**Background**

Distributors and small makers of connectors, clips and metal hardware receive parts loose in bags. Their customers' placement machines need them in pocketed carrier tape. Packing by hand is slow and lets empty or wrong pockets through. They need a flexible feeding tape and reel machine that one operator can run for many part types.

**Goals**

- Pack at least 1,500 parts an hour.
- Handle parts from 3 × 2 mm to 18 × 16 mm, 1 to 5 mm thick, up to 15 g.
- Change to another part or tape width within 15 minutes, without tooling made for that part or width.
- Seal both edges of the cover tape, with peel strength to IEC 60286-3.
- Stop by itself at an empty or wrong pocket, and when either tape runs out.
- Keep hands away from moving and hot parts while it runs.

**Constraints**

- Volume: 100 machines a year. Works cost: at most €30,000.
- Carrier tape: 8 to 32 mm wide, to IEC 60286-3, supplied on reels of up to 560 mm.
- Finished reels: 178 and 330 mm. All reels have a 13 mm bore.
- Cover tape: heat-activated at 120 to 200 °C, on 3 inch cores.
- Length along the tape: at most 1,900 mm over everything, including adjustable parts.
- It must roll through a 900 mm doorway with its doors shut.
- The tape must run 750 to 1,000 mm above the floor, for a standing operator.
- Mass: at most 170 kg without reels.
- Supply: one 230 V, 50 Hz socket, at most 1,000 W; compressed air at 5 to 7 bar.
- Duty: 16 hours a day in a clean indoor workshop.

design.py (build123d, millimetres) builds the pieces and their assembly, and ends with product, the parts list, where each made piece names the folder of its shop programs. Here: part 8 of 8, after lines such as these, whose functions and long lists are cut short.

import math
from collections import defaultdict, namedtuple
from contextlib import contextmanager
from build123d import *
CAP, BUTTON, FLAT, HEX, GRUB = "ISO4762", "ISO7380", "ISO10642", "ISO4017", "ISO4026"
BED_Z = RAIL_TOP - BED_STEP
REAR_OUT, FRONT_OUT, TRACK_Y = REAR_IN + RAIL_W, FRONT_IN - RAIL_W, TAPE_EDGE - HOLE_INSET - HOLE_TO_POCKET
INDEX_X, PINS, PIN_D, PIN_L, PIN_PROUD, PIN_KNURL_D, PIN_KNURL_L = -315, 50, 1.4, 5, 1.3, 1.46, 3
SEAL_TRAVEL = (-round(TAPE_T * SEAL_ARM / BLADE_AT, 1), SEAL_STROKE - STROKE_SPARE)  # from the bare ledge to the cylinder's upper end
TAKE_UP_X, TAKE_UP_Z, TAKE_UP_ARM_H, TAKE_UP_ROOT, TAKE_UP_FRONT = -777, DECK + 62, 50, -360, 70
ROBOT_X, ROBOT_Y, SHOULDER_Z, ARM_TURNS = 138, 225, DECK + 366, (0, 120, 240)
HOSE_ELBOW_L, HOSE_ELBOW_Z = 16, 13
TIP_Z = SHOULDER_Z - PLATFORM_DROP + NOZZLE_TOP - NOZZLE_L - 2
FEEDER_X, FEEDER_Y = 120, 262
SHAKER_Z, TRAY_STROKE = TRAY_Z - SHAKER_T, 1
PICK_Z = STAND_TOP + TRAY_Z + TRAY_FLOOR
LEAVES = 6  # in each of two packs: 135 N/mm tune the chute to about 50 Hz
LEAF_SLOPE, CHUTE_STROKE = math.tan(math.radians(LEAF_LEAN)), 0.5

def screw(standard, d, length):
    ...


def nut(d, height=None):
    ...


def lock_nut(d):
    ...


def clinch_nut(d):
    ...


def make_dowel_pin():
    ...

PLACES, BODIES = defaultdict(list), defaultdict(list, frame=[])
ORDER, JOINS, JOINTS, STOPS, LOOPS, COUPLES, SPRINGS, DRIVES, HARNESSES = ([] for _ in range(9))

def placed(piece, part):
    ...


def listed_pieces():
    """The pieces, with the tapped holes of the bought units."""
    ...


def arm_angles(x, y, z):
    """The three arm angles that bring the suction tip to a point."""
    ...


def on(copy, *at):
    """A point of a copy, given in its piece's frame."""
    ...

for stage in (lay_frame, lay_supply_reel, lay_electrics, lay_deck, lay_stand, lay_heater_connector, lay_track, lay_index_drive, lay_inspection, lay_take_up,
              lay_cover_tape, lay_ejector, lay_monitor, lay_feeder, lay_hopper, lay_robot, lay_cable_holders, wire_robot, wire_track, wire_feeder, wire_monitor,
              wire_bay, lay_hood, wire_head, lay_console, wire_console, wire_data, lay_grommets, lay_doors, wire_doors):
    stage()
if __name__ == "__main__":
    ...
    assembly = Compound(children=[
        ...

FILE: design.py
        *placed("Cap screw M3x10", screw(CAP, 3, 10)),  # Cap screw M3x10
        *placed("Cap screw M3x12", screw(CAP, 3, 12)),  # Cap screw M3x12
        *placed("Cap screw M3x16", screw(CAP, 3, 16)),  # Cap screw M3x16
        *placed("Cap screw M3x20", screw(CAP, 3, 20)),  # Cap screw M3x20
        *placed("Cap screw M3x25", screw(CAP, 3, 25)),  # Cap screw M3x25
        *placed("Cap screw M3x30", screw(CAP, 3, 30)),  # Cap screw M3x30
        *placed("Cap screw M3x45", screw(CAP, 3, 45)),  # Cap screw M3x45
        *placed("Cap screw M4x12", screw(CAP, 4, 12)),  # Cap screw M4x12
        *placed("Cap screw M4x16", screw(CAP, 4, 16)),  # Cap screw M4x16
        *placed("Cap screw M4x20", screw(CAP, 4, 20)),  # Cap screw M4x20
        *placed("Cap screw M4x30", screw(CAP, 4, 30)),  # Cap screw M4x30
        *placed("Cap screw M4x40", screw(CAP, 4, 40)),  # Cap screw M4x40
        *placed("Cap screw M5x12", screw(CAP, 5, 12)),  # Cap screw M5x12
        *placed("Cap screw M5x16", screw(CAP, 5, 16)),  # Cap screw M5x16
        *placed("Cap screw M5x20", screw(CAP, 5, 20)),  # Cap screw M5x20
        *placed("Cap screw M5x25", screw(CAP, 5, 25)),  # Cap screw M5x25
        *placed("Cap screw M5x30", screw(CAP, 5, 30)),  # Cap screw M5x30
        *placed("Cap screw M6x12", screw(CAP, 6, 12)),  # Cap screw M6x12
        *placed("Cap screw M6x16", screw(CAP, 6, 16)),  # Cap screw M6x16
        *placed("Cap screw M6x20", screw(CAP, 6, 20)),  # Cap screw M6x20
        *placed("Cap screw M6x25", screw(CAP, 6, 25)),  # Cap screw M6x25
        *placed("Cap screw M8x25", screw(CAP, 8, 25)),  # Cap screw M8x25
        *placed("Cap screw M8x30", screw(CAP, 8, 30)),  # Cap screw M8x30
        *placed("Countersunk screw M3x8", screw(FLAT, 3, 8)),  # Countersunk screw M3x8
        *placed("Countersunk screw M3x10", screw(FLAT, 3, 10)),  # Countersunk screw M3x10
        *placed("Countersunk screw M4x10", screw(FLAT, 4, 10)),  # Countersunk screw M4x10
        *placed("Countersunk screw M4x16", screw(FLAT, 4, 16)),  # Countersunk screw M4x16
        *placed("Countersunk screw M4x20", screw(FLAT, 4, 20)),  # Countersunk screw M4x20
        *placed("Countersunk screw M5x20", screw(FLAT, 5, 20)),  # Countersunk screw M5x20
        *placed("Countersunk screw M8x20", screw(FLAT, 8, 20)),  # Countersunk screw M8x20
        *placed("Hex bolt M5x8", screw(HEX, 5, 8)),  # Hex bolt M5x8
        *placed("Hex bolt M8x10", screw(HEX, 8, 10)),  # Hex bolt M8x10
        *placed("Set screw M3x3", screw(GRUB, 3, 3)),  # Set screw M3x3
        *placed("Set screw M3x4", screw(GRUB, 3, 4)),  # Set screw M3x4
        *placed("Set screw M4x6", screw(GRUB, 4, 6)),  # Set screw M4x6
        *placed("Set screw M4x10", screw(GRUB, 4, 10)),  # Set screw M4x10
        *placed("Set screw M5x8", screw(GRUB, 5, 8)),  # Set screw M5x8
        *placed("Set screw M6x6", screw(GRUB, 6, 6)),  # Set screw M6x6
        *placed("Dowel pin", make_dowel_pin()),  # Dowel pin
        *placed("Clinch nut M3", clinch_nut(3)),  # Clinch nut M3
        *placed("Clinch nut M4", clinch_nut(4)),  # Clinch nut M4
        *placed("Nut M4", nut(4)),  # Nut M4
        *placed("Nut M5", nut(5)),  # Nut M5
        *placed("Lock nut M4", lock_nut(4)),  # Lock nut M4
        *placed("Lock nut M5", lock_nut(5)),  # Lock nut M5
    ])

    POCKET = (110, TRACK_Y, BED_Z + 1)

    def cycle(n, x, y, turn):
        """One part: pick it from the tray, turn it, set it in the pocket while the blades seal, then index and wind."""
        seals = ("front seal", "rear seal")
        over_part, over_pocket = arm_angles(x, y, TIP_Z + 5), arm_angles(*POCKET[:2], TIP_Z + 5)
        return [{"move": {**over_part, "nozzle turn": turn}, "seconds": 0.35},
                {"move": arm_angles(x, y, PICK_Z + 2), "seconds": 0.2},
                {"move": over_part, "seconds": 0.2},
                {"move": {**over_pocket, "nozzle turn": 0, **dict.fromkeys(seals, 0)}, "seconds": 0.4},
                {"move": arm_angles(*POCKET), "seconds": 0.2},
                {"move": {**over_pocket, **dict.fromkeys(seals, SEAL_TRAVEL[1])}, "seconds": 0.2},
                {"move": {"index": n * 6 * 360 / PINS, "take-up": n * 28, "cover reel": n * 20, "supply reel": n * 15, "entry roller": n * 46, "exit guide": n * 27.5}, "seconds": 0.35}]

    product = {
        "name": "Flexible-feed tape and reel machine",
        "yearly": 100,
        "pieces": listed_pieces(),
        "bodies": BODIES,
        "joins": JOINS,
        "joints": JOINTS,
        "stops": STOPS,
        "loops": LOOPS,
        "couples": COUPLES,
        "springs": SPRINGS,
        "bends": [[f"Chute leaf-{n}", "Chute carrier-1"] for n in range(1, 2 * LEAVES + 1)],
        "drives": DRIVES,

        "tools": [{"on": "Suction tip-1", "at": [ROBOT_X, ROBOT_Y, TIP_Z], "payload_kg": 0.02},
                  {"on": "Tray-1", "at": [FEEDER_X, FEEDER_Y, PICK_Z], "payload_kg": 0.2},
                  {"on": "Take up spindle-1", "at": [TAKE_UP_X, TRACK_Y, TAKE_UP_Z], "payload_kg": 2}],
        # Supply: 230 V 50 Hz 3.5 A by the inlet, isolator, breaker and filter to the distributor; 6 bar air by the filter-regulator and manifold.
        # 230 V: 24 V supply and monitor; behind the contactor the 48 V supply and, by a 2 A fuse, the temperature controllers and two heaters
        # of 0.35 A, each through its controller's alarm contact, its solid-state relay and the thermal fuse in its block.
        # 48 V 10 A: three servo drives for the arm motors and their brakes, 1.5 A each, 4.4 A at the peak; index drive, 4.2 A.
        # 24 V 10 A, by the fuse block: computer 2.5 A with both cameras, motion controller, touch panel, fans, lamp; behind the contactor
        # the turn drive 0.7 A, the valves and the driver board, which fuses each output (voice coils 4 x 1 A, chute magnet 0.6 A, winder 0.5 A, backlight 0.17 A).
        # Two emergency stops and two door switches trip the safety relay; the robot's on button resets it. On two channels each it takes the torque off
        # the three servo drives, whose brakes then close, and the index drive, and it opens the contactor, whose mirror contact it watches.
        # The servo drives' logic keeps its 24 V, 0.1 A each, by the same cable. The arms' multi-turn encoders are zeroed once, on a gauge pin.
        # Earth: from the inlet to a stud of the frame, and by a wire of its own to each door, the service panel, deck, servo drives, console wall and plates,
        # heater, chute drive, and turn motor with its nozzle.
        # The motion controller keeps the tool over tray, pocket and reject cup, so that no arm runs far down alone.
        # It talks CAN to the servo drives, RS-485 to the driver board and touch panel, Ethernet to the computer. The touch panel reads both
        # temperature controllers by RS-485: the tape is indexed only while both blades are hot and both reed switches have seen the stroke.
        "harnesses": HARNESSES,
        "order": ORDER,
        "show": [*[{"move": {"tray": side * TRAY_STROKE, "chute": side * CHUTE_STROKE}, "seconds": 0.1} for side in (1, -1, 1, -1, 0)],
                 {"move": {"front seal": SEAL_TRAVEL[1], "rear seal": SEAL_TRAVEL[1]}, "seconds": 0.2},
                 *cycle(1, 70, 255, 120), *cycle(2, 185, 240, -100), *cycle(3, 125, 270, 60),
                 {"move": arm_angles(ROBOT_X, ROBOT_Y, TIP_Z), "seconds": 0.3}],
        "spec": {"grams": 150000, "size": [1695, None, 1520], "volts": 230, "watts": 800, "bar": 6, "hot": {"Seal heater-1": 200, "Seal heater-2": 200},
                 "flows": [{"of": "air", "bar": 0.8, "in": on("Suction tip-1", 0, 0, 1.5), "out": on("Hose elbow-1", HOSE_ELBOW_L - 1, 0, HOSE_ELBOW_Z), "bore": 1}],
                 "mates": [["Rear rail-1", "tape track 24"], ["Take up spindle-1", "reel arbor"], ["Supply spindle-1", "reel arbor"], ["Monitor plate-1", "VESA 100"]]},
    }
